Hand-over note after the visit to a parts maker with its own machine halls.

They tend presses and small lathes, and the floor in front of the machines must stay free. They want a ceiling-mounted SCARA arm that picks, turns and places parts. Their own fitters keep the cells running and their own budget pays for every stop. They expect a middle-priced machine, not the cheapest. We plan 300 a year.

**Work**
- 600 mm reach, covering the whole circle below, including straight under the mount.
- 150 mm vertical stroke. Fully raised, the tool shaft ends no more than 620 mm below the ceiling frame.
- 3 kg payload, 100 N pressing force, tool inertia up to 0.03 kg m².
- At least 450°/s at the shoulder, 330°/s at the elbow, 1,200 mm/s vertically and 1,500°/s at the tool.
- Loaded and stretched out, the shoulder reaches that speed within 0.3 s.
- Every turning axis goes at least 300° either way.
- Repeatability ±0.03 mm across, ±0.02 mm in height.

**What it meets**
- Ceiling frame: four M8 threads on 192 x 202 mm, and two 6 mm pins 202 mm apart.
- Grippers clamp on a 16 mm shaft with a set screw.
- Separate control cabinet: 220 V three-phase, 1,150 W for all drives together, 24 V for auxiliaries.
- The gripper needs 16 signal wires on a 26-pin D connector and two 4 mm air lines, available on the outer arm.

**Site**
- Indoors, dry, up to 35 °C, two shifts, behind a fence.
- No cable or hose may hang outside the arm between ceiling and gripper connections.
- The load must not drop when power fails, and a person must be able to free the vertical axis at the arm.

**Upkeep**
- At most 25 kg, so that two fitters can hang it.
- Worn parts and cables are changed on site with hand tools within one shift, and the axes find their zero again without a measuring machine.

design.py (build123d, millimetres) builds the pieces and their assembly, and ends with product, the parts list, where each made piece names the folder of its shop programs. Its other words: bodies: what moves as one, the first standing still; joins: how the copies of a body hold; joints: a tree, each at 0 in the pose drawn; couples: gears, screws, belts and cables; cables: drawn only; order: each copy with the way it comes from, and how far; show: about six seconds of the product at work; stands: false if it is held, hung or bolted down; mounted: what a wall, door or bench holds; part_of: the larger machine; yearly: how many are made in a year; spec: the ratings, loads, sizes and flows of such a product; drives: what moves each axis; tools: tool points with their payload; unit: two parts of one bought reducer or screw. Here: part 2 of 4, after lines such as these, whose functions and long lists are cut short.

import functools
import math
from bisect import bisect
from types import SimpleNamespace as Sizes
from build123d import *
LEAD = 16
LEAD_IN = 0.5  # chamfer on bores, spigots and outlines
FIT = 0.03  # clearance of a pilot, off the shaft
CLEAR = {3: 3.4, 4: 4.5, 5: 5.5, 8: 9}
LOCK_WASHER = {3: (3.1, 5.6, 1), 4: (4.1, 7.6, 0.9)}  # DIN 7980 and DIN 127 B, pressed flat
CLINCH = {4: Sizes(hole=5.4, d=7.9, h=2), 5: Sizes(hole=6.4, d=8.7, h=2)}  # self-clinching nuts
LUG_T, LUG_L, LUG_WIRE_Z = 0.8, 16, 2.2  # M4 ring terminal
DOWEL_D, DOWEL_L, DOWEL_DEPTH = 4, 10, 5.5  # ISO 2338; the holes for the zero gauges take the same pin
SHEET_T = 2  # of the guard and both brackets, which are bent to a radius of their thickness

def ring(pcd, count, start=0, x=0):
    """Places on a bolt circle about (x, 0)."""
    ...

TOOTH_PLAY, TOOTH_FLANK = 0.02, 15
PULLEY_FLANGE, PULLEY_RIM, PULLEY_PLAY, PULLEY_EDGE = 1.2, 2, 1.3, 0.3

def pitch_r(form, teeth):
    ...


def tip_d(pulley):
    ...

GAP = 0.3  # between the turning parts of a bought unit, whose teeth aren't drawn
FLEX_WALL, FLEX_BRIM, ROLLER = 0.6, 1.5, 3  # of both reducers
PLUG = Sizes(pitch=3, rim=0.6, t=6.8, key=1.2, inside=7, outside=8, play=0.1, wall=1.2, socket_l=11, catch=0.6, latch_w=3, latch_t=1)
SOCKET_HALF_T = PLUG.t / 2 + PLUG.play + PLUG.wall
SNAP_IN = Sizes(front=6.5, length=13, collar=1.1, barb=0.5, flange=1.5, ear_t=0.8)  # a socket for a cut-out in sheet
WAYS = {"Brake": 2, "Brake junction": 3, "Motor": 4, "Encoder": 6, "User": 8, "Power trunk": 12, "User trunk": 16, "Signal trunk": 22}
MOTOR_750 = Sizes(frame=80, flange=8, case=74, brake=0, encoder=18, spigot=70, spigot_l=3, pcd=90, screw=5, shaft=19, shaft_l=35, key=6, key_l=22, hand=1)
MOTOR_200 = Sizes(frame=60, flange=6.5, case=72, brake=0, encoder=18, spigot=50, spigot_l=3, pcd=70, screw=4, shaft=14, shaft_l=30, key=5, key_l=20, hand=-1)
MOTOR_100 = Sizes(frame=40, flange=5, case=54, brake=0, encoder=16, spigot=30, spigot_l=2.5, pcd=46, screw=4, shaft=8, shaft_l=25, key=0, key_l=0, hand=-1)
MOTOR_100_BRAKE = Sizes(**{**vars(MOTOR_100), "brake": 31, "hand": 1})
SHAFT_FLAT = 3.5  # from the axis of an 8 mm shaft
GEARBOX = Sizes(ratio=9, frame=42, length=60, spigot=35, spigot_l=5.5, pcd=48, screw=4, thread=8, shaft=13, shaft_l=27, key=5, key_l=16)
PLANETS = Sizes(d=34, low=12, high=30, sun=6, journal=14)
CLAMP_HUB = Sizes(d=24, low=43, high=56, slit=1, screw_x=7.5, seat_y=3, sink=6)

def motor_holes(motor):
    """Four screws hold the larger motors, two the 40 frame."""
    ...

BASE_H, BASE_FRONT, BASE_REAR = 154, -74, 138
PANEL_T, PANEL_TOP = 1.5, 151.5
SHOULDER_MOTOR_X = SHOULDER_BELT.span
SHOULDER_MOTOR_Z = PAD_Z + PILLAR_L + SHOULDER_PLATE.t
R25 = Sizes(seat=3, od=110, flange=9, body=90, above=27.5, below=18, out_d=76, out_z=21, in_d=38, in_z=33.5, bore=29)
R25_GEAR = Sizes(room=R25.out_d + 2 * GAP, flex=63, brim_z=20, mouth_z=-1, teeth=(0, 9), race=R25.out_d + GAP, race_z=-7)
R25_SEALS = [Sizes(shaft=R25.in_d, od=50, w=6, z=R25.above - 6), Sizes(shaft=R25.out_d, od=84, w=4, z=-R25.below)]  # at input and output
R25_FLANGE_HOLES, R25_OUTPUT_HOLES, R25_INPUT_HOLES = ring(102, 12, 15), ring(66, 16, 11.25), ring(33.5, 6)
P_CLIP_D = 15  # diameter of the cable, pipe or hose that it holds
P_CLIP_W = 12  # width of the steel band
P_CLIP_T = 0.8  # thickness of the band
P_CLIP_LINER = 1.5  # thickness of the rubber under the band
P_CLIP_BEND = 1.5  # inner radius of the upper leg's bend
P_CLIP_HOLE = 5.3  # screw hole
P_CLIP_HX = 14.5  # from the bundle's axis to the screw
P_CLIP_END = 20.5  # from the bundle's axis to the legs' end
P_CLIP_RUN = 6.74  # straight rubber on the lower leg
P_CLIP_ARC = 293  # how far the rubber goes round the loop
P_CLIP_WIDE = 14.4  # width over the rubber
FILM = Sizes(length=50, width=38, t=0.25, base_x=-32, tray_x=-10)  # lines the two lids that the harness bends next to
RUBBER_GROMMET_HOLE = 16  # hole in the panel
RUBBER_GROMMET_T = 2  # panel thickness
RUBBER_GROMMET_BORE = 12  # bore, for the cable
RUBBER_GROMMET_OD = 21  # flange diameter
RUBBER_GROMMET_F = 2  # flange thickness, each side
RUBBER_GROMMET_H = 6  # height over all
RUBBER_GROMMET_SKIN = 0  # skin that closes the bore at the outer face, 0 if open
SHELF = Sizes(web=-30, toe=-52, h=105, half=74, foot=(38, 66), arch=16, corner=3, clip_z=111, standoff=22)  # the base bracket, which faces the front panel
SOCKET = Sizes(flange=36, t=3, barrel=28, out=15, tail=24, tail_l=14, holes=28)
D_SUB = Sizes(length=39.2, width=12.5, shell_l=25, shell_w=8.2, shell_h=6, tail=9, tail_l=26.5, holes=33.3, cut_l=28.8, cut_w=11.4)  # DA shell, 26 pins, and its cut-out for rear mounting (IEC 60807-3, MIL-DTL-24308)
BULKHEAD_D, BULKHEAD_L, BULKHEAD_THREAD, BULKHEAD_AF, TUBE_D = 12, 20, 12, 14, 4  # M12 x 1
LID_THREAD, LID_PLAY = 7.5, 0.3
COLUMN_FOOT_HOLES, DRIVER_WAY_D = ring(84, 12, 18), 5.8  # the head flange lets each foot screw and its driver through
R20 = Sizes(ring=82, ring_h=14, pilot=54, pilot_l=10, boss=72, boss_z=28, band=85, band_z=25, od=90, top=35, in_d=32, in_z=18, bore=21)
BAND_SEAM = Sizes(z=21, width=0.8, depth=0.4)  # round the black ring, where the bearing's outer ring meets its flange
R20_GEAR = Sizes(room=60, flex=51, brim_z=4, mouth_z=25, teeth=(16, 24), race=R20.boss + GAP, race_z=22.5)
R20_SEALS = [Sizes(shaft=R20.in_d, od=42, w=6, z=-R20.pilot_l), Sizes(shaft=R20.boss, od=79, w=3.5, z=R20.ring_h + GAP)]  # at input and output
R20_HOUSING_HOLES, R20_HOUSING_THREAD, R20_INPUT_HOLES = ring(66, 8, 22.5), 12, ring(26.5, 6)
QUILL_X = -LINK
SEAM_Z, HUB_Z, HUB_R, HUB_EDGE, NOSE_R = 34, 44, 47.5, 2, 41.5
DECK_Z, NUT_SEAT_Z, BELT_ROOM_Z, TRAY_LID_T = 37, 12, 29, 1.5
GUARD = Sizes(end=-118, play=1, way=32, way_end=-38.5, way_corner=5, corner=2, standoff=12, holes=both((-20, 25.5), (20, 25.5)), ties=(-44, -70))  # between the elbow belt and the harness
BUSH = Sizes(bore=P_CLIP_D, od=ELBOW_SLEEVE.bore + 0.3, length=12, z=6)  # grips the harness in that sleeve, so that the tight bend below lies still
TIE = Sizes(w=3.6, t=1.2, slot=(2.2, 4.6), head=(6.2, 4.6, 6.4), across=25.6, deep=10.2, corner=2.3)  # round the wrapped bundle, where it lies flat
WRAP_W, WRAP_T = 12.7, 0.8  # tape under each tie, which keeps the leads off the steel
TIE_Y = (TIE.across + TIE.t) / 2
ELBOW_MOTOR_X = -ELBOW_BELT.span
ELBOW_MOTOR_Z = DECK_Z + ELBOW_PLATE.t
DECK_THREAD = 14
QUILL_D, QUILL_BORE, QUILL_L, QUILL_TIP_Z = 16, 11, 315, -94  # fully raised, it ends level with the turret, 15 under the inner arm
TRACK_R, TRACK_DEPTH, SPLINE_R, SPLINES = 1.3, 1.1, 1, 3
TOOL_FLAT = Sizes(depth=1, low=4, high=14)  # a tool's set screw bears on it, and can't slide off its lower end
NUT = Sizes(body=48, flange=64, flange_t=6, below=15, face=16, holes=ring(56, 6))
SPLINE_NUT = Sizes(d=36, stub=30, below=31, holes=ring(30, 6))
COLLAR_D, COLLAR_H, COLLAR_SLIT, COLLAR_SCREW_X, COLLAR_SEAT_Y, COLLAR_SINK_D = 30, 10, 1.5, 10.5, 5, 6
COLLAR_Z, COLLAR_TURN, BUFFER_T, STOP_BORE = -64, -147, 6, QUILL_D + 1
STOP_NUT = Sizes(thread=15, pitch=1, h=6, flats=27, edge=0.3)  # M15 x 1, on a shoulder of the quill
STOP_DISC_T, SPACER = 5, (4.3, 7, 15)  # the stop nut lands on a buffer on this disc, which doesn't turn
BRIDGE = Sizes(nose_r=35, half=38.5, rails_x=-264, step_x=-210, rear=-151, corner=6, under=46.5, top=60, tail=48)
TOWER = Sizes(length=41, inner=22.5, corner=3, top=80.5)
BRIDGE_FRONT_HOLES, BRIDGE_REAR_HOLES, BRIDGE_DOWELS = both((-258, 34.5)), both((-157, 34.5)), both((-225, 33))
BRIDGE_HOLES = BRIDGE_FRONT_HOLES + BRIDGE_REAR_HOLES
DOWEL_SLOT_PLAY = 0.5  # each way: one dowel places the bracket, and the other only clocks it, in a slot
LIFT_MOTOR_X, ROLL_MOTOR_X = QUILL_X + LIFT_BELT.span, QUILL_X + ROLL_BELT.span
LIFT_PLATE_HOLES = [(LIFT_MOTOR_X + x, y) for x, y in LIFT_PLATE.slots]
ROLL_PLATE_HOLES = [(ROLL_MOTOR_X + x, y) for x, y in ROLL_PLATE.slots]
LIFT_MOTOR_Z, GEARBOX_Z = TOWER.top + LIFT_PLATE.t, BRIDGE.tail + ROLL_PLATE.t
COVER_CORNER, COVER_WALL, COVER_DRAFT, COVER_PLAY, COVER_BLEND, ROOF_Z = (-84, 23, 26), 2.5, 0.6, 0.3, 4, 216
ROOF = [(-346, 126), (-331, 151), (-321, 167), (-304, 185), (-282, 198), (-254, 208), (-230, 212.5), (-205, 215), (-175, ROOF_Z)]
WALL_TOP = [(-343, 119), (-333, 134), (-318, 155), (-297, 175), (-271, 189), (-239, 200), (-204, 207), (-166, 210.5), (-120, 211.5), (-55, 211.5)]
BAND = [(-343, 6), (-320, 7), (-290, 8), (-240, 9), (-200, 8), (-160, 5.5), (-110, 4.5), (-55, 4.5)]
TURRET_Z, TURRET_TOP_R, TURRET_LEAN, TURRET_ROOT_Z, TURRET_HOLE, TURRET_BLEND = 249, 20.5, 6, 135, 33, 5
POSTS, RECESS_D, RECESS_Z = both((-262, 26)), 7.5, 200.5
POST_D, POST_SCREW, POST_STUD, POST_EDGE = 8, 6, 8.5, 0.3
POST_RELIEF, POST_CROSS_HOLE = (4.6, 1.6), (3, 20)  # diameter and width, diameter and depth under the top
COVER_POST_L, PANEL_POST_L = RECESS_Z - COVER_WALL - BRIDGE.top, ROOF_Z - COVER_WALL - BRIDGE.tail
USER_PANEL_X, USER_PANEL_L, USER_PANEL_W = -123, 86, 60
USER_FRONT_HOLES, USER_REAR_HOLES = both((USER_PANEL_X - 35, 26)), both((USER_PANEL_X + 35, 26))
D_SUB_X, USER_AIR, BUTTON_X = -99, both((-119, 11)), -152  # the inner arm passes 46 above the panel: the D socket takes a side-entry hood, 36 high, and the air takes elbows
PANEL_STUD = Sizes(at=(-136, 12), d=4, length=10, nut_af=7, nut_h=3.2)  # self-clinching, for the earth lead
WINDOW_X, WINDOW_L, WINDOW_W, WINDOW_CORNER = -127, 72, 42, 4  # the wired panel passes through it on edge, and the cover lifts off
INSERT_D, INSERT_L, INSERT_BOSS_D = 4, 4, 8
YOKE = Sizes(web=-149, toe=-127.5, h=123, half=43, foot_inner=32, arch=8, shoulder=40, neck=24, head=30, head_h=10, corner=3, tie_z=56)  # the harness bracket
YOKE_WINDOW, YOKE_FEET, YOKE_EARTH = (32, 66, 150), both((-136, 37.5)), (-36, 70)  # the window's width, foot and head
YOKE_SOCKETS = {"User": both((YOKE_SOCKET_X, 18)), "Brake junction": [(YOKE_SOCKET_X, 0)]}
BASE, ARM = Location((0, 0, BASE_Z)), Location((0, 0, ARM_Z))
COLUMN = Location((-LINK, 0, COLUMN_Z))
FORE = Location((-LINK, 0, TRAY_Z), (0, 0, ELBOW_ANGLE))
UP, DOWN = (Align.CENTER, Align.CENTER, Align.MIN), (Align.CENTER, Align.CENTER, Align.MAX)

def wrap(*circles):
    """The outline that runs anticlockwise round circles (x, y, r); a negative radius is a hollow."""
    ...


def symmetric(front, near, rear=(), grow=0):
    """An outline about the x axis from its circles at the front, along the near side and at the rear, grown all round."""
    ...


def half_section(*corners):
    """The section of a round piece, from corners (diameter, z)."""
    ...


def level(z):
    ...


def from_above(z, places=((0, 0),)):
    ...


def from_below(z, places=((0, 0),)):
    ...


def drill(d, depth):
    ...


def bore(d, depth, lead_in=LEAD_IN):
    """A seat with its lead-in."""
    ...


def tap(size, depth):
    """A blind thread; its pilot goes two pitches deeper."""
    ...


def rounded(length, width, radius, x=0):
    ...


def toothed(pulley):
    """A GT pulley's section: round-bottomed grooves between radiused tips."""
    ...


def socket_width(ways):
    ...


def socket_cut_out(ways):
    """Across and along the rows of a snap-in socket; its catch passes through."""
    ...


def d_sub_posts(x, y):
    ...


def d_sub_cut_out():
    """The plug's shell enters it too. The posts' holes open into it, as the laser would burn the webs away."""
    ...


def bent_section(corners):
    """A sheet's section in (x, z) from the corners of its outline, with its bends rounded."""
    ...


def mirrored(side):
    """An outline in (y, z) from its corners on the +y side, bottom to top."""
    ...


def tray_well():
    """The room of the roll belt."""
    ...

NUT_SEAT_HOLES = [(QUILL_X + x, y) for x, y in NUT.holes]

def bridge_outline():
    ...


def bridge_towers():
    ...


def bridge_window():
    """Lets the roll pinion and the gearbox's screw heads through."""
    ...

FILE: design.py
def dowel_slot():
    """It points at the other dowel, so their distance needn't match."""
    x, y = BRIDGE_DOWELS[1]
    return wrap(*[(x, y + side * DOWEL_SLOT_PLAY, (DOWEL_D + FIT) / 2) for side in (-1, 1)])


def make_nut_bracket():
    with BuildPart() as bracket:
        extrude(Pos(Z=DECK_Z) * bridge_outline(), BRIDGE.top - DECK_Z)
        for tower in bridge_towers():
            extrude(Pos(Z=BRIDGE.top) * tower, TOWER.top - BRIDGE.top)
        with Locations((BRIDGE.step_x, 0, BRIDGE.tail)):
            Box(100, 100, 100, align=(Align.MIN, Align.CENTER, Align.MIN), mode=Mode.SUBTRACT)
        with Locations((BRIDGE.rails_x, 0, BRIDGE.under)):
            Box(100, 100, 100, align=(Align.MAX, Align.CENTER, Align.MAX), mode=Mode.SUBTRACT)
        extrude(Pos(Z=DECK_Z) * tray_well(), BRIDGE.under - DECK_Z, mode=Mode.SUBTRACT)
        extrude(Pos(Z=DECK_Z) * bridge_window(), BRIDGE.tail - DECK_Z, mode=Mode.SUBTRACT)
        with from_above(BRIDGE.top, [(QUILL_X, 0)]):
            bore(NUT.body, BRIDGE.top - BRIDGE.under)
        with from_above(TOWER.top, LIFT_PLATE_HOLES):
            tap(4, DECK_THREAD)
        for size, places in ((4, NUT_SEAT_HOLES + ROLL_PLATE_HOLES), (POST_SCREW, POSTS + USER_FRONT_HOLES), (CLEAR[4], BRIDGE_HOLES)):
            with from_above(BRIDGE.top, places):
                drill(size, BRIDGE.top - DECK_Z)
        with from_below(DECK_Z, BRIDGE_DOWELS[:1]):
            bore(DOWEL_D, DOWEL_DEPTH)
        extrude(Pos(Z=DECK_Z) * dowel_slot(), DOWEL_DEPTH, mode=Mode.SUBTRACT)
        chamfer(bracket.faces().filter_by(Plane.XY).group_by(Axis.Z)[0].wires().sort_by_distance((*BRIDGE_DOWELS[1], DECK_Z))[0].edges(), LEAD_IN)
    return bracket.part


COLLAR_SCREW = Location((COLLAR_SCREW_X, COLLAR_SEAT_Y, COLLAR_H / 2), (-90, 0, 0))


def make_stop_collar():
    with BuildPart() as collar:
        Cylinder(COLLAR_D / 2, COLLAR_H, align=UP)
        Hole(QUILL_D / 2)
        chamfer(collar.edges().filter_by(GeomType.CIRCLE), LEAD_IN)
        Box(COLLAR_D, COLLAR_SLIT, COLLAR_H, align=(Align.MIN, Align.CENTER, Align.MIN), mode=Mode.SUBTRACT)
        with Locations(COLLAR_SCREW):
            Cylinder(COLLAR_SINK_D / 2, COLLAR_D, align=UP, mode=Mode.SUBTRACT)
            drill(CLEAR[3], COLLAR_SEAT_Y)
            drill(3, COLLAR_D)
    return collar.part


def make_stop_nut():
    """Keeps the quill in its nuts by a thread; it goes on with threadlocker."""
    with BuildPart() as nut:
        Cylinder(COLLAR_D / 2, STOP_NUT.h, align=UP)
        Hole(STOP_NUT.thread / 2)
        chamfer(nut.edges().filter_by(GeomType.CIRCLE), STOP_NUT.edge)
        Box(STOP_NUT.flats, 2 * COLLAR_D, STOP_NUT.h, align=UP, mode=Mode.INTERSECT)
    return nut.part


def make_stop_disc():
    with BuildPart() as disc:
        with BuildSketch():
            Circle(NUT.flange / 2 + 2)
            Circle(STOP_BORE / 2, mode=Mode.SUBTRACT)
            with Locations(*NUT.holes):
                Circle(CLEAR[4] / 2, mode=Mode.SUBTRACT)
        extrude(amount=STOP_DISC_T)
    return disc.part


def make_buffer():
    with BuildPart() as buffer:
        with BuildSketch():
            Circle(COLLAR_D / 2)
            Circle(STOP_BORE / 2, mode=Mode.SUBTRACT)
        extrude(amount=BUFFER_T)
    return buffer.part


def post(length):
    """A bar with a stud at its foot and an M3 thread in its top."""
    relief, width = POST_RELIEF
    with BuildPart() as part:
        revolve(half_section((0, -POST_STUD), (POST_SCREW - 2 * LEAD_IN, -POST_STUD), (POST_SCREW, LEAD_IN - POST_STUD), (POST_SCREW, -width), (relief, -width), (relief, 0), (POST_D, 0),
                             (POST_D, length - POST_EDGE), (POST_D - 2 * POST_EDGE, length), (0, length)), Axis.Z)
        with from_above(length):
            tap(3, LID_THREAD)
        with Locations(Location((0, 0, length - POST_CROSS_HOLE[1]), (90, 0, 0))):  # for a tommy bar
            Hole(POST_CROSS_HOLE[0] / 2)
    return part.part


def make_cover_post():
    return post(COVER_POST_L)


def make_panel_post():
    return post(PANEL_POST_L)


def yoke_web():
    """The harness bracket seen from the rear: a bar on two feet, and a frame that carries the sockets."""
    return mirrored([(YOKE.foot_inner, YOKE.arch), (YOKE.foot_inner, 0), (YOKE.half, 0), (YOKE.half, YOKE.shoulder - YOKE.corner), (YOKE.half - YOKE.corner, YOKE.shoulder),
                     (YOKE.neck, YOKE.shoulder), (YOKE.neck, YOKE.h - YOKE.head_h - YOKE.head + YOKE.neck), (YOKE.head, YOKE.h - YOKE.head_h), (YOKE.head, YOKE.h)])


def yoke_openings():
    """The window for the roll motor's leads and the slots for the tie, in (y, z)."""
    width, foot, head = YOKE_WINDOW
    with BuildSketch() as openings:
        with Locations((0, (foot + head) / 2 - DECK_Z)):
            RectangleRounded(width, head - foot, YOKE.corner)
        with Locations(*[(side * TIE_Y, YOKE.tie_z - DECK_Z) for side in (-1, 1)]):
            Rectangle(*TIE.slot)
    return openings.sketch


def make_harness_bracket():
    t, inner, outer, back = SHEET_T, SHEET_T, 2 * SHEET_T, YOKE.web + SHEET_T
    with BuildPart() as bracket:
        with BuildSketch(Plane.XZ):
            add(bent_section([(YOKE.web, 0, outer), (YOKE.toe, 0, 0), (YOKE.toe, t, 0), (back, t, inner), (back, YOKE.h - t, inner), (YOKE.toe, YOKE.h - t, 0),
                              (YOKE.toe, YOKE.h, 0), (YOKE.web, YOKE.h, outer)]))
        extrude(amount=YOKE.half + 1, both=True)
        with BuildSketch(Plane.YZ):
            Polygon(*yoke_web(), align=None)
            add(yoke_openings(), mode=Mode.SUBTRACT)
            with Locations((YOKE_EARTH[0], YOKE_EARTH[1] - DECK_Z)):
                Circle(CLINCH[4].hole / 2, mode=Mode.SUBTRACT)
        extrude(amount=YOKE.web - 1, mode=Mode.INTERSECT)
        with from_above(t, YOKE_FEET):
            drill(CLEAR[4], t)
        for name, places in YOKE_SOCKETS.items():
            with from_above(YOKE.h, places):
                Box(*socket_cut_out(WAYS[name]), t, align=DOWN, mode=Mode.SUBTRACT)
    return bracket.part


def curve_through(rows):
    """The smooth curve through rows (x, value), as a function of x."""
    spline = Edge.make_spline([Vector(x, value) for x, value in rows])
    points = [spline @ (k / 300) for k in range(301)]
    xs = [p.X for p in points]

    def value(x):
        k = min(max(bisect(xs, x), 1), 300)
        a, b = points[k - 1], points[k]
        return b.Y if x > xs[-1] else a.Y + (b.Y - a.Y) * (x - a.X) / (b.X - a.X)
    return value


def cover_stations():
    """Places along the far half of the cover's plan, from nose to tail: x, y and the way that points out."""
    cx, cy, r = COVER_CORNER
    side = math.atan2(cy, cx - QUILL_X) + math.acos((NOSE_R - r) / math.hypot(cx - QUILL_X, cy))
    u, v = math.cos(side), math.sin(side)
    a, b = Vector(QUILL_X + NOSE_R * u, NOSE_R * v), Vector(cx + r * u, cy + r * v)
    nose = [(QUILL_X + NOSE_R * math.cos(t), NOSE_R * math.sin(t), math.cos(t), math.sin(t)) for t in (math.pi + (side - math.pi) * k / 10 for k in range(10))]
    flank = [(*tuple(a + (b - a) * k / 24)[:2], u, v) for k in range(24)]
    corner = [(cx + r * math.cos(t), cy + r * math.sin(t), math.cos(t), math.sin(t)) for t in (side * (1 - k / 8) for k in range(8))]
    return nose + flank + corner + [(cx + r, cy * (1 - k / 4), 1, 0) for k in range(5)]


@functools.cache
def cover_body(wall=0):
    """The cover as a solid, or with wall the room inside it."""
    roof_at, wall_top_at, band_at = curve_through(ROOF), curve_through(WALL_TOP), curve_through(BAND)
    stations, draft = cover_stations(), math.tan(math.radians(COVER_DRAFT))
    run, rings = [0], []
    for a, b in zip(stations, stations[1:]):
        run.append(run[-1] + math.dist(a[:2], b[:2]))
    for x, y, u, v in stations:  # each station: the rim, the top of the wall, the band run out past the roof, and a lid above
        top, band = wall_top_at(x), band_at(x)
        lean = (top - SEAM_Z) * draft
        rise = roof_at(x - u * (lean + band)) - top
        top -= wall * math.tan(math.atan2(band, rise) / 2)
        levels = [(wall, SEAM_Z), (wall + lean, top), (wall + lean + 1.5 * band, top + 1.5 * rise), (wall + lean + 1.5 * band, TURRET_Z)]
        rings.append([(x - u * inset, y - v * inset, z) for inset, z in levels])
    edges = [[Edge.make_spline([Vector(x, side * y, z) for x, y, z in points], [Vector(0, side), Vector(0, -side)], parameters=run, scale=False) for side in (1, -1)] for points in zip(*rings)]
    walls = Solid(Shell([Face(Wire(edges[0])), Face(Wire(edges[-1])), *[Face.make_surface_from_curves(a[k], b[k]) for a, b in zip(edges, edges[1:]) for k in (0, 1)]]))
    arch = Edge.make_spline([Vector(x, z) for x, z in ROOF], [Vector(3, 5), Vector(1, 0)])
    flare = (TURRET_Z - TURRET_ROOT_Z) * math.tan(math.radians(TURRET_LEAN))
    with BuildPart() as body:
        with BuildSketch(Plane.XZ):
            with BuildLine():
                roof = Spline(*[arch @ t - (arch % t).rotate(Axis.Z, 90) * wall for t in (k / 16 for k in range(17))], tangents=[arch % 0, arch % 1])
                Polyline(roof @ 1, (0, ROOF_Z - wall), (0, 0), (ROOF[0][0] - 1, 0), roof @ 0)
            make_face()
        extrude(amount=60, both=True)
        add(walls, mode=Mode.INTERSECT)
        fillet([e for e in body.edges() if e.bounding_box().min.Z > 100 and e.bounding_box().size.X > 20 and e.bounding_box().size.Y > 20], COVER_BLEND - wall)
        with from_above(TURRET_ROOT_Z, [(QUILL_X, 0)]):
            Cone(TURRET_TOP_R + flare - wall, TURRET_TOP_R - wall * (1 - flare / (TURRET_Z - TURRET_ROOT_Z)), TURRET_Z - TURRET_ROOT_Z - wall, align=UP, rotation=(0, 0, 180))
        fillet(body.faces().filter_by(GeomType.CONE)[0].edges().filter_by(GeomType.BSPLINE), TURRET_BLEND + wall)
        if not wall:
            fillet(body.edges().group_by(Axis.Z)[-1], 1.5)
    return body.part


@functools.cache
def cover_bosses():
    """What stands inside the cover: seats on the two front posts, and bosses for the inserts."""
    with BuildPart() as bosses:
        with from_above(RECESS_Z - COVER_WALL, POSTS):
            Cone(RECESS_D / 2 + 2, RECESS_D / 2 + 2.5, 16, align=UP)
        with from_above(ROOF_Z - INSERT_L - 4, USER_REAR_HOLES):
            Cone(INSERT_BOSS_D / 2, INSERT_BOSS_D / 2 + 0.2, 8, align=UP)
    return bosses.part


@functools.cache
def cover_openings():
    """What is sunk into the cover from above: screw recesses, holes and the window under the user panel."""
    with BuildPart() as openings:
        with from_above(RECESS_Z, POSTS):
            Cone(RECESS_D / 2, RECESS_D / 2 + 0.4, 14, align=UP)
            Cylinder(CLEAR[3] / 2, 2 * COVER_WALL, align=DOWN)
        with from_above(TURRET_Z, [(QUILL_X, 0)]):
            Cylinder(TURRET_HOLE / 2, 4 * COVER_WALL)
        with from_above(ROOF_Z, USER_REAR_HOLES):
            Cylinder(INSERT_D / 2, 2 * (INSERT_L + 2))
        with BuildSketch(level(ROOF_Z)):
            add(rounded(WINDOW_L, WINDOW_W, WINDOW_CORNER, WINDOW_X))
            with Locations(*USER_FRONT_HOLES):
                Circle(CLEAR[3] / 2)
        extrude(amount=2 * COVER_WALL, both=True)
    return openings.part


def make_cover():
    (rim, *outside), (mouth, *inside) = [body.faces().sort_by(Axis.Z) for body in (cover_body(), cover_body(COVER_WALL) - cover_bosses())]
    with BuildPart() as cover:
        add(Solid(Shell([*outside, Face(rim.outer_wire(), [mouth.outer_wire()]), *inside])))  # outside and inside, closed by the rim
        add(cover_openings(), mode=Mode.SUBTRACT)
    return cover.part


def make_user_panel():
    with BuildPart() as panel:
        with BuildSketch():
            add(rounded(USER_PANEL_L, USER_PANEL_W, 5, USER_PANEL_X))
            with Locations(*USER_FRONT_HOLES, *USER_REAR_HOLES):
                Circle(CLEAR[3] / 2, mode=Mode.SUBTRACT)
            with Locations(*USER_AIR, (BUTTON_X, 0)):
                Circle(BULKHEAD_D / 2 + 0.15, mode=Mode.SUBTRACT)
            with Locations((D_SUB_X, 0)):
                add(d_sub_cut_out(), mode=Mode.SUBTRACT)
            with Locations(PANEL_STUD.at):
                Circle(PANEL_STUD.d / 2, mode=Mode.SUBTRACT)
        extrude(amount=PANEL_T)
    return panel.part


# ================================================================ bought units
def race_section(gear, play=0):
    r = ROLLER + play
    return half_section((gear.race - 2 * r, gear.race_z), (gear.race, gear.race_z - r), (gear.race + 2 * r, gear.race_z), (gear.race, gear.race_z + r))


def make_crossed_rollers(gear):
    with BuildPart() as rollers:
        revolve(race_section(gear), Axis.Z)
    return rollers.part


def make_flexspline(gear):
    """The thin hat, held by its brim in the housing."""
    bore_d, under = gear.flex - 2 * FLEX_WALL, gear.brim_z + math.copysign(FLEX_BRIM, gear.mouth_z - gear.brim_z)
    with BuildPart() as hat:
        revolve(half_section((bore_d, gear.mouth_z), (gear.flex, gear.mouth_z), (gear.flex, under), (gear.room, under), (gear.room, gear.brim_z), (bore_d, gear.brim_z)), Axis.Z)
    return hat.part


def make_lip_seal(seal):
    """Its lip is drawn free, a little smaller than the shaft that it presses on."""
    low, high, lip = seal.z, seal.z + seal.w, seal.shaft - (seal.od - seal.shaft) / 8
    with BuildPart() as part:
        revolve(half_section((seal.od, low), (seal.od, high), (seal.shaft + 3, high), (lip, low + 1.5), (lip, low + 1), (seal.shaft + 1.5, low + 0.5),
                             (seal.shaft + 4, high - 1.2), (seal.od - 2, high - 1.2), (seal.od - 2, low)), Axis.Z)
    return part.part


def seal_seat(seal):
    with from_below(seal.z):
        drill(seal.od, seal.w)


def make_shoulder_reducer_housing():
    with BuildPart() as housing:
        with from_above(-R25.below):
            Cylinder((R25.body - FIT) / 2, R25.below + R25.above, align=UP)
        chamfer(housing.edges().filter_by(GeomType.CIRCLE), 0.8)
        Cylinder(R25.od / 2, R25.flange, align=DOWN)
        with from_above(0, R25_FLANGE_HOLES):
            drill(CLEAR[4], R25.flange)
        with from_below(-R25.below):
            drill(R25_GEAR.room, R25.below + R25_GEAR.brim_z)
        Hole(R25.in_d / 2 + GAP)
        revolve(race_section(R25_GEAR, FIT), Axis.Z, mode=Mode.SUBTRACT)
        for seal in R25_SEALS:
            seal_seat(seal)
    return housing.part


def make_shoulder_reducer_output():
    """The bearing's inner ring, with the rigid toothed ring on it."""
    top = R25_GEAR.teeth[1] + 1
    with BuildPart() as output:
        with from_above(-R25.out_z):
            Cylinder((R25.out_d - FIT) / 2, R25.out_z + top, align=UP)
        chamfer(output.edges().filter_by(GeomType.CIRCLE), LEAD_IN)
        with from_above(top):
            drill(R25_GEAR.flex + 2 * GAP, top - R25_GEAR.mouth_z + 1)
        revolve(race_section(R25_GEAR, FIT), Axis.Z, mode=Mode.SUBTRACT)
        with from_below(-R25.out_z, R25_OUTPUT_HOLES):
            drill(4, 9)
        Hole(R25.in_d / 2 + GAP)
    return output.part


def wave_shaft(unit, gear, low, high, cam_z, holes):
    """A reducer's hollow input shaft with its cam and flexible bearing, and the pulley's threads in its high end."""
    with BuildPart() as shaft:
        with from_above(low):
            Cylinder((unit.in_d - FIT) / 2, high - low, align=UP)
        with from_above(cam_z):
            Cylinder(gear.flex / 2 - FLEX_WALL - GAP, gear.teeth[1] - gear.teeth[0], align=UP)
        chamfer(shaft.edges().group_by(Axis.Z)[-1], 0.3)
        Hole(unit.bore / 2)
        with from_above(high, holes):
            drill(3, 10)
    return shaft.part


def make_shoulder_reducer_input():
    return wave_shaft(R25, R25_GEAR, 1 - R25.out_z, R25.in_z, R25_GEAR.teeth[0], R25_INPUT_HOLES)


def make_elbow_reducer_input():
    return wave_shaft(R20, R20_GEAR, -R20.boss_z, R20.in_z, -R20_GEAR.teeth[1], R20_INPUT_HOLES)


def make_elbow_reducer_housing():
    pilot, hole = R20.pilot - FIT, R20.in_d + 2 * GAP
    with BuildPart() as housing:
        revolve(half_section((hole, -R20.pilot_l), (pilot - 1, -R20.pilot_l), (pilot, LEAD_IN - R20.pilot_l), (pilot, 0), (R20.ring, 0), (R20.ring, R20.ring_h),
                             (R20.boss, R20.ring_h), (R20.boss, R20.boss_z), (R20_GEAR.room, R20.boss_z), (R20_GEAR.room, R20_GEAR.brim_z), (hole, R20_GEAR.brim_z)), Axis.Z)
        revolve(race_section(R20_GEAR, FIT), Axis.Z, mode=Mode.SUBTRACT)
        seal_seat(R20_SEALS[0])
        with from_below(0, R20_HOUSING_HOLES):
            drill(4, R20_HOUSING_THREAD)
    return housing.part


def make_elbow_reducer_output():
    """The bearing's outer ring and flange, with the rigid toothed ring under it."""
    od, room, low, roof = R20.od - FIT, R20.boss + 2 * GAP, R20.ring_h + GAP, R20.boss_z + GAP
    teeth_d, rigid_d, rigid_z, seam = R20_GEAR.flex + 2 * GAP, R20_GEAR.room - 2 * GAP, R20_GEAR.teeth[0] - 1, BAND_SEAM
    with BuildPart() as output:
        revolve(half_section((room, low), (R20.band - 1, low), (R20.band, low + LEAD_IN), (R20.band, R20.band_z), (od, R20.band_z), (od, R20.top - LEAD_IN), (od - 1, R20.top),
                             (R20.bore, R20.top), (R20.bore, roof), (teeth_d, roof), (teeth_d, rigid_z), (rigid_d, rigid_z), (rigid_d, roof), (room, roof)), Axis.Z)
        revolve(race_section(R20_GEAR, FIT), Axis.Z, mode=Mode.SUBTRACT)
        revolve(half_section((R20.band - 2 * seam.depth, seam.z), (R20.band, seam.z - seam.width / 2), (R20.band, seam.z + seam.width / 2)), Axis.Z, mode=Mode.SUBTRACT)
        seal_seat(R20_SEALS[1])
        with from_above(R20.top, COLUMN_FOOT_HOLES):
            drill(3, 9)
    return output.part


def plug_section(ways, grow=0):
    """One corner is cut off, as its key."""
    x, y = PLUG.t / 2 + grow, socket_width(ways) / 2 - PLUG.wall - PLUG.play + grow
    return Face(Wire.make_polygon([(x, -y), (x, y), (PLUG.key - x, y), (-x, y - PLUG.key), (-x, -y)]))


@functools.cache
def make_plug(ways):
    """z = 0 at its socket's mouth; the latch's hook drops behind the socket's catch, and its tail is pressed to free it."""
    side, hook, arm = PLUG.t / 2, SOCKET_HALF_T + PLUG.play, SOCKET_HALF_T + PLUG.catch + PLUG.play
    back, post = arm + PLUG.latch_t, PLUG.outside / 2
    with BuildPart() as plug:
        extrude(Pos(Z=-PLUG.inside) * plug_section(ways), PLUG.inside + PLUG.outside)
        chamfer(plug.edges().group_by(Axis.Z)[0], 0.3)
        with BuildSketch(Plane.XZ):
            Polygon((side, post), (arm, post), (arm, -3.1), (hook, -3.1), (hook, -3.9), (back - 0.5, -5.5), (back, -5.5), (back, PLUG.outside), (arm, PLUG.outside),
                    (arm, post + PLUG.latch_t), (side, post + PLUG.latch_t), align=None)
        extrude(amount=PLUG.latch_w / 2, both=True)
    return plug.part


@functools.cache
def plug_socket(ways, length=PLUG.socket_l):
    """z = 0 at its mouth, with the catch on its +x side."""
    side, top = SOCKET_HALF_T, SOCKET_HALF_T + PLUG.catch
    with BuildPart() as socket:
        Box(2 * side, socket_width(ways), length, align=DOWN)
        extrude(plug_section(ways, PLUG.play), -PLUG.inside, mode=Mode.SUBTRACT)
        with BuildSketch(Plane.XZ):
            Polygon((side, -0.5), (side, -3), (top, -3), (top, -2), align=None)
        extrude(amount=PLUG.latch_w / 2, both=True)
    return socket.part


def make_snap_in_socket(ways):
    """It passes its cut-out mouth first; the sheet is then held between its flange and two springy ears."""
    across, along = socket_cut_out(ways)
    side, tip, tip_z = socket_width(ways) / 2, along / 2 + SNAP_IN.barb, PLUG.play - SNAP_IN.front
    with BuildPart() as socket:
        with from_above(-SNAP_IN.front):
            Box(across - 2 * PLUG.play, along - 2 * PLUG.play, SHEET_T, align=DOWN)
        with from_above(-SNAP_IN.front - SHEET_T):
            Box(across + 2 * SNAP_IN.flange, along + 2 * SNAP_IN.flange, 1, align=DOWN)
        extrude(plug_section(ways, PLUG.play), -PLUG.inside, mode=Mode.SUBTRACT)
        add(plug_socket(ways, SNAP_IN.length))
        with BuildSketch(Plane.YZ):
            Polygon((side, 0), (side, -1.2), (tip - SNAP_IN.ear_t, tip_z), (tip, tip_z), (side + SNAP_IN.ear_t - 0.2, 0), align=None)
            mirror(about=Plane.YZ)
        extrude(amount=PLUG.latch_w / 2, both=True)
    return socket.part


def motor_socket(motor, part):
    """The mouth of a servo's socket, on its +x side; the brake's and the encoder's open the other way than the motor's."""
    top = motor.case + {"Motor": 0, "Brake": motor.brake, "Encoder": motor.brake + motor.encoder}[part]
    return Location(Plane((motor.frame / 2 + SOCKET_HALF_T - 0.2, 0, top - 8), (1, 0, 0), (0, motor.hand if part == "Motor" else -motor.hand, 0)))


def motor_block(motor, z, height, part):
    """A length of a servo's body: square, with its corners scooped for the screws, and its socket."""
    with BuildPart() as block:
        with BuildSketch(level(z)):
            RectangleRounded(motor.frame, motor.frame, motor.frame / 10)
            with Locations(*ring(motor.pcd + 8, 4, 45)):
                Circle(motor.screw + 4.5, mode=Mode.SUBTRACT)
        extrude(amount=height)
        add(motor_socket(motor, part) * plug_socket(WAYS[part]))
    return block.part


def make_motor_stator(motor):
    with BuildPart() as stator:
        with BuildSketch():
            RectangleRounded(motor.frame, motor.frame, motor.frame / 10)
        extrude(amount=motor.flange)
        add(motor_block(motor, motor.flange, motor.case - motor.flange, "Motor"))
        Cylinder((motor.spigot - FIT) / 2, motor.spigot_l, align=DOWN)
        chamfer(stator.edges().group_by(Axis.Z)[0], 0.3)
        with from_above(motor.flange, ring(motor.pcd, 4, 45)):
            drill(CLEAR[motor.screw], motor.flange)
        with from_above(motor.case - 10):
            drill(motor.frame / 2 + 2 * GAP, motor.case - 22)
        Hole(motor.shaft / 2 + 0.04)
    return stator.part


def key_z(motor):
    return 2 + motor.key_l / 2 - motor.shaft_l

def keyway(motor):
    """DIN 6885, on the shaft's +x side."""
    extrude(Plane.YZ.offset(motor.shaft / 2) * Pos(Y=key_z(motor)) * key_outline(motor), -(motor.key + 1) / 2, mode=Mode.SUBTRACT)


def key_outline(motor):
    reach = (motor.key_l - motor.key) / 2
    return wrap((0, -reach, motor.key / 2), (0, reach, motor.key / 2))


def make_motor_rotor(motor):
    with BuildPart() as rotor:
        with from_above(-motor.shaft_l):
            Cylinder(motor.shaft / 2, motor.shaft_l + motor.case + motor.brake + 6, align=UP)
        chamfer(rotor.edges().filter_by(GeomType.CIRCLE), 0.4)
        with from_above(12 + GAP):  # the magnets
            Cylinder(motor.frame / 4, motor.case - 22 - 2 * GAP, align=UP)
        if motor.key:
            keyway(motor)
        else:
            with Locations((SHAFT_FLAT, 0, -motor.shaft_l)):
                Box(motor.shaft, motor.shaft, 20, align=(Align.MIN, Align.CENTER, Align.MIN), mode=Mode.SUBTRACT)
    return rotor.part


def make_motor_key(motor):  # DIN 6885 A, drawn where it sits in the shaft
    with BuildPart() as key:
        extrude(Plane.YZ.offset((motor.shaft - motor.key - 1) / 2) * Pos(Y=key_z(motor)) * key_outline(motor), motor.key)
    return key.part


def make_motor_brake(motor):
    with BuildPart() as brake:
        add(motor_block(motor, motor.case, motor.brake, "Brake"))
        with from_below(motor.case):
            drill(motor.shaft + 2 * GAP, motor.brake)
    return brake.part


def make_motor_encoder(motor):
    with BuildPart() as encoder:
        add(motor_block(motor, motor.case + motor.brake, motor.encoder, "Encoder"))
        chamfer(encoder.edges().group_by(Axis.Z)[-1], 1)
        with from_below(motor.case + motor.brake):
            drill(motor.shaft + 2 * GAP, 7)
    return encoder.part


CLAMP_SCREW = Location((CLAMP_HUB.screw_x, CLAMP_HUB.seat_y, (CLAMP_HUB.low + CLAMP_HUB.high) / 2), (-90, 0, 0))


def make_gearbox_housing():
    """Output flange, ring gear and the motor's adapter, which has a hole for the clamp screw's key."""
    with BuildPart() as housing:
        Cylinder(GEARBOX.frame / 2 - 0.5, GEARBOX.length, align=UP)
        for low, high in ((0, PLANETS.low), (PLANETS.high, GEARBOX.length)):
            extrude(Pos(Z=low) * rounded(GEARBOX.frame, GEARBOX.frame, 4), high - low)
        Cylinder((GEARBOX.spigot - FIT) / 2, GEARBOX.spigot_l, align=DOWN)
        chamfer(housing.edges().group_by(Axis.Z)[0], 0.3)
        Hole(GEARBOX.shaft / 2 + 0.04)
        with from_above(PLANETS.high + GAP):
            drill(PLANETS.d + 2 * GAP, PLANETS.high - PLANETS.low + 2 * GAP)
        with from_above(GEARBOX.length):
            bore(MOTOR_100.spigot, MOTOR_100.spigot_l + 0.5)
            drill(CLAMP_HUB.d + 2, GEARBOX.length - CLAMP_HUB.low + GAP)
            drill(PLANETS.journal + 0.08, GEARBOX.length - PLANETS.high)
        with from_above(GEARBOX.length, motor_holes(MOTOR_100)):
            drill(MOTOR_100.screw, GEARBOX.thread)
        with from_below(0, motor_holes(GEARBOX)):
            drill(GEARBOX.screw, GEARBOX.thread)
        with Locations(CLAMP_SCREW):
            Cylinder(CLAMP_HUB.sink / 2 + 0.5, GEARBOX.frame, align=UP, mode=Mode.SUBTRACT)
    return housing.part


def make_gearbox_output():
    """The keyed shaft with its planet carrier."""
    with BuildPart() as output:
        with from_above(-GEARBOX.shaft_l):
            Cylinder(GEARBOX.shaft / 2, GEARBOX.shaft_l + PLANETS.low, align=UP)
        chamfer(output.edges().group_by(Axis.Z)[0], 0.4)
        with from_above(PLANETS.high):
            Cylinder(PLANETS.d / 2, PLANETS.high - PLANETS.low, align=DOWN)
            drill(PLANETS.sun + 2 * GAP, PLANETS.high - PLANETS.low - 3)
        keyway(GEARBOX)
    return output.part


def make_gearbox_input():
    """The sun gear with the slit hub that clamps the motor's shaft."""
    hub = CLAMP_HUB
    with BuildPart() as sun:
        revolve(half_section((0, PLANETS.low + 4), (PLANETS.sun, PLANETS.low + 4), (PLANETS.sun, PLANETS.high + 1), (PLANETS.journal, PLANETS.high + 1), (PLANETS.journal, hub.low),
                             (hub.d, hub.low), (hub.d, hub.high), (0, hub.high)), Axis.Z)
        with from_above(hub.high):
            bore(MOTOR_100.shaft, hub.high - GEARBOX.length + MOTOR_100.shaft_l + 1)
            Box(hub.d, hub.slit, hub.high - PLANETS.high - 5, align=(Align.MIN, Align.CENTER, Align.MAX), mode=Mode.SUBTRACT)
        with Locations(CLAMP_SCREW):
            Cylinder(hub.sink / 2, hub.d, align=UP, mode=Mode.SUBTRACT)
            drill(CLEAR[3], hub.seat_y)
            drill(3, hub.d)
    return sun.part


def pulley_middle(pulley):
    """From the hub's end to the middle of the belt."""
    return pulley.hub_l + PULLEY_FLANGE + (pulley.belt + PULLEY_PLAY) / 2


def set_screw_seats(pulley):
    return [(0, pulley.bears), (90, pulley.bore / 2)]


def set_screw_z(pulley):
    return pulley.hub_l / 2 or pulley_middle(pulley)


def make_stock_pulley(pulley):
    face = pulley.belt + PULLEY_PLAY
    with BuildPart() as part:
        extrude(Pos(Z=pulley.hub_l + PULLEY_FLANGE) * toothed(pulley), face)
        with Locations((0, 0, pulley.hub_l), (0, 0, pulley.hub_l + PULLEY_FLANGE + face)):
            Cylinder(tip_d(pulley) / 2 + PULLEY_RIM, PULLEY_FLANGE, align=UP)
        if pulley.hub_l:
            Cylinder(pulley.hub / 2, pulley.hub_l, align=UP)
        Hole(pulley.bore / 2)
        if pulley.key:
            Box(pulley.bears + 0.3, pulley.key, 100, align=(Align.MIN, Align.CENTER, Align.CENTER), mode=Mode.SUBTRACT)
        with Locations(*[Pos(Z=set_screw_z(pulley)) * Rot(Z=turn) * Rot(Y=-90) for turn, _ in set_screw_seats(pulley)]):
            drill(pulley.screw, pulley.hub)
    return part.part


def make_set_screw(size, length):
    with BuildPart() as screw:
        revolve(half_section((0, -length), (0.76 * size, -length), (size, 0.12 * size - length), (size, 0), (0, 0)), Axis.Z)
        hexagon_socket(size / 2, 0.4 * length)
    return screw.part


def make_belt(stage):
    form, lean = stage.form, stage.lean
    r1, r2 = pitch_r(form, stage.first), pitch_r(form, stage.second)
    run, arc = stage.span * math.cos(lean), r2 * (math.pi - 2 * lean)

    def point(s, out):
        """s along the pitch line, clockwise from the top of the first pulley, and out from it."""
        s %= stage.teeth * form.pitch
        if s < run:
            return (r1 + out) * math.sin(lean) + s * math.cos(lean), (r1 + out) * math.cos(lean) - s * math.sin(lean)
        if s < run + arc:
            turn = math.pi / 2 - lean - (s - run) / r2
            return stage.span + (r2 + out) * math.cos(turn), (r2 + out) * math.sin(turn)
        s -= run + arc
        if s < run:
            return stage.span + (r2 + out) * math.sin(lean) - s * math.cos(lean), -(r2 + out) * math.cos(lean) - s * math.sin(lean)
        turn = lean - math.pi / 2 - (s - run) / r1
        return (r1 + out) * math.cos(turn), (r1 + out) * math.sin(turn)

    r, flank = form.root_r - TOOTH_PLAY, math.radians(TOOTH_FLANK)
    half = [(r * math.sin(t), form.depth - form.root_r + r * math.cos(t)) for t in (flank, math.pi / 4, math.pi / 2 - flank)]  # along the belt, below the land
    half.append((half[-1][0] + half[-1][1] * math.tan(flank), 0))
    tooth = [(-u, depth) for u, depth in half[::-1]] + half
    teeth = [point(stage.start + k * form.pitch + u, -form.land - depth) for k in range(stage.teeth) for u, depth in tooth]
    with BuildPart() as belt:
        back = wrap((0, 0, r1 + form.back), (stage.span, 0, r2 + form.back))
        extrude(Pos(Z=-stage.width / 2) * Face(back.outer_wire(), [Wire.make_polygon(teeth)]), stage.width, dir=(0, 0, 1))
    return belt.part


SPLINE_PLACES = ring(QUILL_D + SPLINE_R, SPLINES, 15)


def make_quill():
    track_r, length, c = QUILL_D / 2 + TRACK_R - TRACK_DEPTH, QUILL_L - STOP_NUT.h, LEAD_IN
    with BuildPart() as turn:  # one lead of the ball track
        with BuildLine():
            Helix(LEAD, LEAD, track_r)
        with BuildSketch(Plane.XZ):
            with Locations((track_r, 0)):
                Circle(TRACK_R)
        sweep(is_frenet=True)
    with BuildPart() as quill:
        Cylinder(QUILL_D / 2, length, align=UP)
        chamfer(quill.edges().group_by(Axis.Z)[0], c)
        for k in range(-1, QUILL_L // LEAD + 1):
            with Locations(Location((0, 0, k * LEAD + 5), (0, 0, 170))):
                add(turn.part, mode=Mode.SUBTRACT, clean=False)
        with from_above(QUILL_L, SPLINE_PLACES):
            drill(2 * SPLINE_R, QUILL_L)
        with Locations((0, QUILL_D / 2 - TOOL_FLAT.depth, TOOL_FLAT.low)):
            Box(QUILL_D, QUILL_D, TOOL_FLAT.high - TOOL_FLAT.low, align=(Align.CENTER, Align.MIN, Align.MIN), mode=Mode.SUBTRACT)
        revolve(half_section((0, length), (STOP_NUT.thread, length), (STOP_NUT.thread, QUILL_L - c), (STOP_NUT.thread - 2 * c, QUILL_L), (0, QUILL_L)), Axis.Z)
        revolve(half_section((0, 0), (QUILL_BORE + 2 * c, 0), (QUILL_BORE, c), (QUILL_BORE, QUILL_L - c), (QUILL_BORE + 2 * c, QUILL_L), (0, QUILL_L)), Axis.Z, mode=Mode.SUBTRACT)
    return quill.part


def make_nut_bearing(nut):
    """The flanged outer ring in which a nut turns on two rows of balls."""
    with BuildPart() as bearing:
        Cylinder((NUT.body - FIT) / 2, NUT.below, align=DOWN)
        chamfer(bearing.edges().group_by(Axis.Z)[0], LEAD_IN)
        Cylinder(NUT.flange / 2, NUT.flange_t, align=UP)
        Hole(nut.d / 2 + 0.04)
        with from_above(NUT.flange_t, NUT.holes):
            drill(CLEAR[4], NUT.flange_t)
    return bearing.part


def make_rotary_nut(nut, screw):
    with BuildPart() as part:
        with from_above(NUT.face):
            Cylinder((nut.d - FIT) / 2, NUT.face + NUT.below, align=DOWN)
            Cylinder((nut.stub - FIT) / 2, NUT.face + nut.below, align=DOWN)
        with BuildSketch(level(NUT.face)):
            Circle(QUILL_D / 2 + 0.03)
            if nut is SPLINE_NUT:
                with Locations(*SPLINE_PLACES):
                    Circle(SPLINE_R - 0.03, mode=Mode.SUBTRACT)
        extrude(amount=-NUT.face - nut.below, mode=Mode.SUBTRACT)
        with from_above(NUT.face, nut.holes):
            drill(screw, 9)
    return part.part


def make_ring(bore_d, od, width):
    """A washer, shim, bearing ring or round standoff."""
    with BuildPart() as part:
        with BuildSketch():
            Circle(od / 2)
            Circle(bore_d / 2, mode=Mode.SUBTRACT)
        extrude(amount=width)
    return part.part


def make_dowel():
    with BuildPart() as dowel:
        Cylinder(DOWEL_D / 2, DOWEL_L, align=UP)
        chamfer(dowel.edges().filter_by(GeomType.CIRCLE), 0.4)
    return dowel.part


def make_insert():
    with BuildPart() as insert:
        Cylinder(INSERT_D / 2, INSERT_L, align=DOWN)
        Hole(1.5)
    return insert.part


def hexagon(across, height, low=0):
    return Solid.extrude(Face(Wire.make_polygon([(x, y, low) for x, y in ring(across / math.cos(math.pi / 6), 6)])), (0, 0, height))


def hexagon_socket(across, depth):
    add(hexagon(across, depth, -depth), mode=Mode.SUBTRACT)


HEADS = {"ISO4762": {3: (5.5, 3, 2.5), 4: (7, 4, 3), 5: (8.5, 5, 4), 8: (13, 8, 6)}, "ISO7380": {3: (5.7, 1.65, 2), 4: (7.6, 2.2, 2.5), 5: (9.5, 2.75, 3)}, "ISO10642": {3: (6.72, 1.86, 2)},
         "ISO7045": {3: (5.6, 2.4, 3), 4: (8, 3.1, 4.4)}}


@functools.cache
def make_screw(standard, size, length):
    head, height, key = HEADS[standard][size]
    shank = [(0, -length), (0.8 * size, -length), (size, 0.1 * size - length)]
    crown = {"ISO4762": [(size, 0), (head, 0), (head, 0.9 * height), (0.9 * head, height), (0, height)],
             "ISO7380": [(size, 0), (head, 0), (head, 0.2 * height), (0.82 * head, 0.65 * height), (0.5 * head, height), (0, height)],
             "ISO7045": [(size, 0), (head, 0), (head, 0.45 * height), (0.85 * head, 0.8 * height), (0.6 * head, height), (0, height)],
             "ISO10642": [(size, -height), (head, 0), (0, 0)]}[standard]
    with BuildPart() as screw:
        revolve(half_section(*shank, *crown), Axis.Z)
        with from_above(crown[-1][1]):
            if standard == "ISO7045":  # the cross recess
                for turn in (0, 90):
                    Box(key, size / 4, 0.6 * height, (0, 0, turn), DOWN, Mode.SUBTRACT)
            else:
                hexagon_socket(key, 0.55 * height)
    return screw.part


def make_sems_screw(size, length):
    """A cap screw with a captive lock washer; z = 0 under the washer."""
    _, washer_d, washer_t = LOCK_WASHER[size]
    with BuildPart() as screw:
        with from_above(washer_t):
            add(make_screw("ISO4762", size, length))
        Cylinder(washer_d / 2, washer_t, align=UP)
    return screw.part


def make_standoff(size, height, stud, across):
    with BuildPart() as standoff:
        add(hexagon(across, height))
        Cylinder(size / 2, stud, align=DOWN)
        with from_above(height):
            drill(size, min(height - 1, 10))
    return standoff.part


def make_clinch_nut(size):
    with BuildPart() as nut:
        Cylinder(CLINCH[size].d / 2, CLINCH[size].h, align=UP)
        Cylinder(CLINCH[size].hole / 2, 0.9, align=DOWN)
        Hole(size / 2)
    return nut.part


def make_socket_nut():  # ISO 10511 M3
    with BuildPart() as nut:
        add(hexagon(5.5, 2.4))
        with from_above(2.4):
            Cone(2.6, 2.2, 1.6, align=UP)
        Hole(1.5)
    return nut.part


def make_round_socket(pins):
    """A flanged circular socket; z = 0 on the panel's outer face."""
    with BuildPart() as socket:
        with BuildSketch():
            RectangleRounded(SOCKET.flange, SOCKET.flange, 4)
            with GridLocations(SOCKET.holes, SOCKET.holes, 2, 2):
                Circle(CLEAR[3] / 2, mode=Mode.SUBTRACT)
        extrude(amount=SOCKET.t)
        Cylinder(SOCKET.barrel / 2, SOCKET.out, align=UP)
        Cylinder(SOCKET.tail / 2, SOCKET.tail_l, align=DOWN)
        with from_above(SOCKET.out):
            drill(SOCKET.barrel - 4, 9)
        with Locations((SOCKET.barrel / 2 - 2, 0, SOCKET.out)):  # its key
            Box(2.5, 2.5, 9, align=DOWN)
        with from_above(SOCKET.out - 9, ring(17, pins - 6) + ring(8, 6)):
            Cylinder(0.6, 6, align=UP)
    return socket.part


def make_d_socket():
    """z = 0 on the panel's inner face."""
    with BuildPart() as socket:
        with BuildSketch():
            RectangleRounded(D_SUB.width, D_SUB.length, 1)
        extrude(amount=-5)
        with BuildSketch():
            RectangleRounded(D_SUB.width - 2, D_SUB.tail_l, 2)
        extrude(amount=-D_SUB.tail)
        with BuildSketch() as shell:
            Trapezoid(D_SUB.shell_l, D_SUB.shell_w, 80, rotation=90)
            fillet(shell.vertices(), 2)
        extrude(amount=D_SUB.shell_h)
        with from_above(D_SUB.shell_h, [(x, (k - (n - 1) / 2) * 2.29) for x, n in ((2, 9), (0, 9), (-2, 8)) for k in range(n)]):
            drill(1, 4)
        with from_above(0, d_sub_posts(0, 0)):
            drill(3, 5)
    return socket.part


def make_air_fitting():
    """A bulkhead push-in union; z = 0 on the panel's outer face."""
    with BuildPart() as fitting:
        add(hexagon(BULKHEAD_AF, 2.5))
        Cylinder(4.5, 4, align=UP)
        Cylinder(BULKHEAD_D / 2, BULKHEAD_L, align=DOWN)
        Hole(TUBE_D / 2)
    return fitting.part


BUTTON_SOCKET = Location((0, 0, -BULKHEAD_THREAD - PLUG.socket_l), (180, 0, 0))


def make_brake_button():
    with BuildPart() as button:
        Cylinder(7, 1.5, align=UP)
        chamfer(button.edges().group_by(Axis.Z)[-1], 0.8)
        Cylinder(4, 1.8, align=UP)
        Cylinder(BULKHEAD_D / 2, BULKHEAD_THREAD, align=DOWN)
        add(BUTTON_SOCKET * plug_socket(WAYS["Brake"]))
    return button.part


def make_panel_nut():
    with BuildPart() as nut:
        add(hexagon(BULKHEAD_AF, 3, -3))
        Hole(BULKHEAD_D / 2)
    return nut.part


def make_panel_stud():
    """z = 0 on the sheet's far face."""
    with BuildPart() as stud:
        Cylinder(PANEL_STUD.d / 2, PANEL_STUD.length, align=UP)
        chamfer(stud.edges().group_by(Axis.Z)[-1], 0.4)
    return stud.part


def make_stud_nut():  # ISO 4032
    with BuildPart() as nut:
        add(hexagon(PANEL_STUD.nut_af, PANEL_STUD.nut_h))
        Hole(PANEL_STUD.d / 2)
    return nut.part


def make_earth_lug():
    with BuildPart() as lug:
        Cylinder(4, LUG_T, align=UP)
        Box(LUG_L - 4, 4, LUG_T, align=(Align.MIN, Align.CENTER, Align.MIN))
        with Locations(Location((LUG_L - 4, 0, LUG_WIRE_Z), (0, 90, 0))):
            Cylinder(2.1, 8)
        with from_above(LUG_T):
            drill(4.3, LUG_T)
    return lug.part


def make_p_clip_band():
    r, b = P_CLIP_D / 2 + P_CLIP_LINER + P_CLIP_T / 2, P_CLIP_BEND + P_CLIP_T / 2  # to the middle of the band: the loop, the upper leg's bend
    zl, zu = r + P_CLIP_T / 2, 1.5 * P_CLIP_T + 0.2
    fall = math.asin((zl - zu - b) / (r + b))
    xb = (r + b) * math.cos(fall)
    deg = math.degrees(fall)
    with BuildPart() as band:
        with BuildLine(Plane.XZ) as path:
            Line((P_CLIP_END, P_CLIP_T / 2), (0, P_CLIP_T / 2))
            CenterArc((0, zl), r, -90, -270 - deg)
            CenterArc((xb, zu + b), b, 180 - deg, 90 + deg)
            Line((xb, zu), (P_CLIP_END, zu))
        with BuildSketch(Plane(origin=(P_CLIP_END, 0, P_CLIP_T / 2), x_dir=(0, 1, 0), z_dir=(-1, 0, 0))):
            Rectangle(P_CLIP_W, P_CLIP_T)
        sweep(path=path.line)
        with Locations((P_CLIP_HX, 0)):
            Cylinder(P_CLIP_HOLE / 2, 10, mode=Mode.SUBTRACT)
        fillet(band.edges().filter_by(Axis.Z).group_by(Axis.X)[-1], 0.4 * P_CLIP_W)  # the legs' rounded ends
    return band.part


def make_p_clip_liner():
    r = P_CLIP_D / 2 + P_CLIP_LINER  # the band's inside
    zl = r + P_CLIP_T
    with BuildPart() as liner:
        with BuildSketch(Plane.YZ) as channel:  # a channel that grips the band's edges
            with Locations((0, (P_CLIP_T + P_CLIP_LINER - 0.8) / 2)):
                Rectangle(P_CLIP_WIDE, P_CLIP_T + P_CLIP_LINER + 0.8)
            with Locations((0, P_CLIP_T / 2)):
                Rectangle(P_CLIP_W + 0.1, P_CLIP_T + 0.1, mode=Mode.SUBTRACT)
            with Locations((0, -0.5)):
                Rectangle(P_CLIP_W - 4, 1.2, mode=Mode.SUBTRACT)
        extrude(amount=P_CLIP_RUN)
        revolve(channel.sketch, axis=Axis((0, 0, zl), (0, 1, 0)), revolution_arc=P_CLIP_ARC)
        split(bisect_by=Plane.XY)  # the screw presses the lips flat on the face below
    return liner.part


def make_rubber_grommet_grommet():
    with BuildPart() as grommet:
        with Locations((0, 0, RUBBER_GROMMET_F / 2), (0, 0, -RUBBER_GROMMET_T - RUBBER_GROMMET_F / 2)):
            Cylinder(RUBBER_GROMMET_OD / 2, RUBBER_GROMMET_F)
        fillet(grommet.edges(), 0.4 * RUBBER_GROMMET_F)
        with Locations((0, 0, -RUBBER_GROMMET_T / 2)):
            Cylinder(RUBBER_GROMMET_HOLE / 2, RUBBER_GROMMET_T)  # the groove that the panel sits in
        with Locations((0, 0, RUBBER_GROMMET_F - RUBBER_GROMMET_SKIN)):
            Cylinder(RUBBER_GROMMET_BORE / 2, RUBBER_GROMMET_H - RUBBER_GROMMET_SKIN, align=(Align.CENTER, Align.CENTER, Align.MAX), mode=Mode.SUBTRACT)
        rims = grommet.edges().filter_by(GeomType.CIRCLE).filter_by(lambda e: abs(e.radius - RUBBER_GROMMET_BORE / 2) < 0.01).sort_by(Axis.Z)
        fillet(rims[:1] if RUBBER_GROMMET_SKIN else rims, 0.2 * RUBBER_GROMMET_F)
    return grommet.part


def make_cable_tie():
    """Drawn closed round the bundle, which runs along z, and through two slots of the sheet that it lies on at x = 0."""
    def loop(grow):
        return symmetric([], [(0.1 - SHEET_T, TIE.across / 2 - 0.1, 0.1), (TIE.deep - TIE.corner, TIE.across / 2 - TIE.corner, TIE.corner)], grow=grow)

    with BuildPart() as tie:
        extrude(loop(TIE.t) - loop(0), TIE.w / 2, both=True)
        with Locations((1, TIE.across / 2, 0)):
            Box(*TIE.head, align=(Align.MIN, Align.MIN, Align.CENTER))
    return tie.part


def make_chafe_wrap():
    """Tape, drawn wound round the flat bundle where a tie holds it."""
    with BuildPart() as tape:
        with BuildSketch():
            with Locations((TIE.deep / 2, 0)):
                RectangleRounded(TIE.deep, TIE.across, TIE.corner)
                RectangleRounded(TIE.deep - 2 * WRAP_T, TIE.across - 2 * WRAP_T, TIE.corner - WRAP_T, mode=Mode.SUBTRACT)
        extrude(amount=WRAP_W / 2, both=True)
    return tape.part


def make_harness_bush():
    """Slit along one side to go round the bundle; drawn closed, and at its free diameter."""
    with BuildPart() as bush:
        Cylinder(BUSH.od / 2, BUSH.length, align=UP)
        Hole(BUSH.bore / 2)
        chamfer(bush.edges().filter_by(GeomType.CIRCLE), LEAD_IN)
    return bush.part


def make_lid_film():
    with BuildPart() as film:
        extrude(rounded(FILM.length, FILM.width, 3), FILM.t)
    return film.part


# standard, size and length of each screw; cap screws are class 12.9, the ceiling bolts 8.8 at 16 N m; in joints and drives, screws and set screws without a lock washer go in with threadlocker
SCREWS = {
    "Ceiling bolt": ("ISO4762", 8, 30), "Panel screw": ("ISO7045", 4, 8), "Base lid screw": ("ISO7380", 3, 8), "Socket screw": ("ISO7380", 3, 10),
    "Shoulder flange screw": ("ISO4762", 4, 20), "Shoulder pulley screw": ("ISO4762", 3, 20), "Shoulder motor screw": ("ISO4762", 5, 14),
    "Pillar screw": ("ISO4762", 5, 50), "Base bracket screw": ("ISO4762", 4, 10), "Board screw": ("ISO7380", 3, 8), "Earth screw": ("ISO4762", 4, 8),
    "Shoulder output screw": ("ISO4762", 4, 16), "Shoulder sleeve screw": ("ISO4762", 3, 10), "Clip screw": ("ISO7380", 5, 8),
    "Arm lid screw": ("ISO10642", 3, 8), "Elbow lid screw": ("ISO7045", 3, 8), "Column head screw": ("ISO4762", 5, 20),
    "Hub screw": ("ISO4762", 4, 20), "Elbow pulley screw": ("ISO7380", 3, 10), "Elbow motor screw": ("ISO4762", 4, 16),
    "Elbow plate screw": ("ISO4762", 4, 20), "Tray lid screw": ("ISO7380", 3, 8), "Nut flange screw": ("ISO4762", 4, 16), "Roll pulley screw": ("ISO7380", 4, 12),
    "Lift pulley screw": ("ISO7380", 3, 8), "Bracket screw": ("ISO4762", 4, 35), "Bracket tail screw": ("ISO4762", 4, 20), "Stop disc screw": ("ISO4762", 4, 35),
    "Small motor screw": ("ISO4762", 4, 12), "Small plate screw": ("ISO4762", 4, 16), "Gearbox screw": ("ISO7380", 4, 12), "Gearbox clamp screw": ("ISO4762", 3, 10),
    "Collar screw": ("ISO4762", 3, 12), "Harness bracket screw": ("ISO4762", 4, 10), "Cover screw": ("ISO7045", 3, 8),
    "Insert screw": ("ISO7045", 3, 6), "User panel screw": ("ISO7045", 3, 8), "Guard screw": ("ISO7380", 4, 10),
}
FOOT_SCREW = (3, 25)
STANDOFFS = {"Guard standoff": (4, GUARD.standoff, 7, 7), "Jack post": (3, 5, 5, 4.75), "Clip standoff": (5, SHELF.standoff, 6, 8)}


# ================================================================ placing
OVER = Rot(X=180)  # upside down


def at(frame, z, places=((0, 0),), turn=Location()):
    return [frame * Pos(x, y, z) * turn for x, y in places]


def screws(name, places):
    return [place * make_screw(*SCREWS[name]) for place in places]


def on_motor(place, motor):
    return at(place, motor.flange, motor_holes(motor))


def hub_down(frame, x, belt_z, pulley, turn):
    return frame * Pos(x, 0, belt_z - pulley_middle(pulley)) * Rot(Z=turn)


def hub_up(frame, x, belt_z, pulley, turn):
    return frame * Pos(x, 0, belt_z + pulley_middle(pulley)) * Rot(Z=turn) * OVER


def set_screw_places(name):
    pulley, place = STOCK_PULLEYS[name]
    return [place * Pos(Z=set_screw_z(pulley)) * Rot(Z=turn) * Pos(X=start + pulley.screw_l) * Rot(Y=90) for turn, start in set_screw_seats(pulley)]


def stock_pulley(name):
    pulley, place = STOCK_PULLEYS[name]
    return place * make_stock_pulley(pulley)


def set_screws(name):
    pulley, _ = STOCK_PULLEYS[name]
    return [place * make_set_screw(pulley.screw, pulley.screw_l) for place in set_screw_places(name)]


FRONT = BASE * Location(Plane.YZ.offset(BASE_FRONT - PANEL_T))
REAR = BASE * Location(Plane.YZ.offset(BASE_REAR))
USER = FORE * Pos(Z=ROOF_Z)
SHOULDER_UNIT, ELBOW_UNIT, ELBOW_OUTPUT = BASE * Pos(Z=R25.seat), FORE * Pos(Z=HUB_Z), COLUMN * Pos(Z=-R20.band_z)
SHOULDER_MOTOR, ELBOW_MOTOR = BASE * Pos(SHOULDER_MOTOR_X, 0, SHOULDER_MOTOR_Z), FORE * Pos(ELBOW_MOTOR_X, 0, ELBOW_MOTOR_Z)
LIFT_MOTOR, ROLL_GEARBOX = FORE * Pos(LIFT_MOTOR_X, 0, LIFT_MOTOR_Z), FORE * Pos(ROLL_MOTOR_X, 0, GEARBOX_Z)
ROLL_MOTOR, QUILL = ROLL_GEARBOX * Pos(Z=GEARBOX.length), FORE * Pos(X=QUILL_X)
# each servo: its sizes, how its stator stands, and how its brake and encoder do; power is plugged in from -y and signals from +y
CASES = {"Shoulder": (MOTOR_750, SHOULDER_MOTOR * Rot(Z=180), SHOULDER_MOTOR * Rot(Z=180)), "Elbow": (MOTOR_200, ELBOW_MOTOR * Rot(Z=-90), ELBOW_MOTOR * Rot(Z=90)),
         "Lift": (MOTOR_100_BRAKE, LIFT_MOTOR * Rot(Z=-90), LIFT_MOTOR * Rot(Z=90)), "Roll": (MOTOR_100, ROLL_MOTOR, ROLL_MOTOR)}


def stator(axis):
    motor, place, _ = CASES[axis]
    return place * make_motor_stator(motor)


def encoder(axis):
    motor, _, place = CASES[axis]
    return place * make_motor_encoder(motor)


def servo_socket(axis, part):
    motor, case, tail = CASES[axis]
    return (case if part == "Motor" else tail) * motor_socket(motor, part)
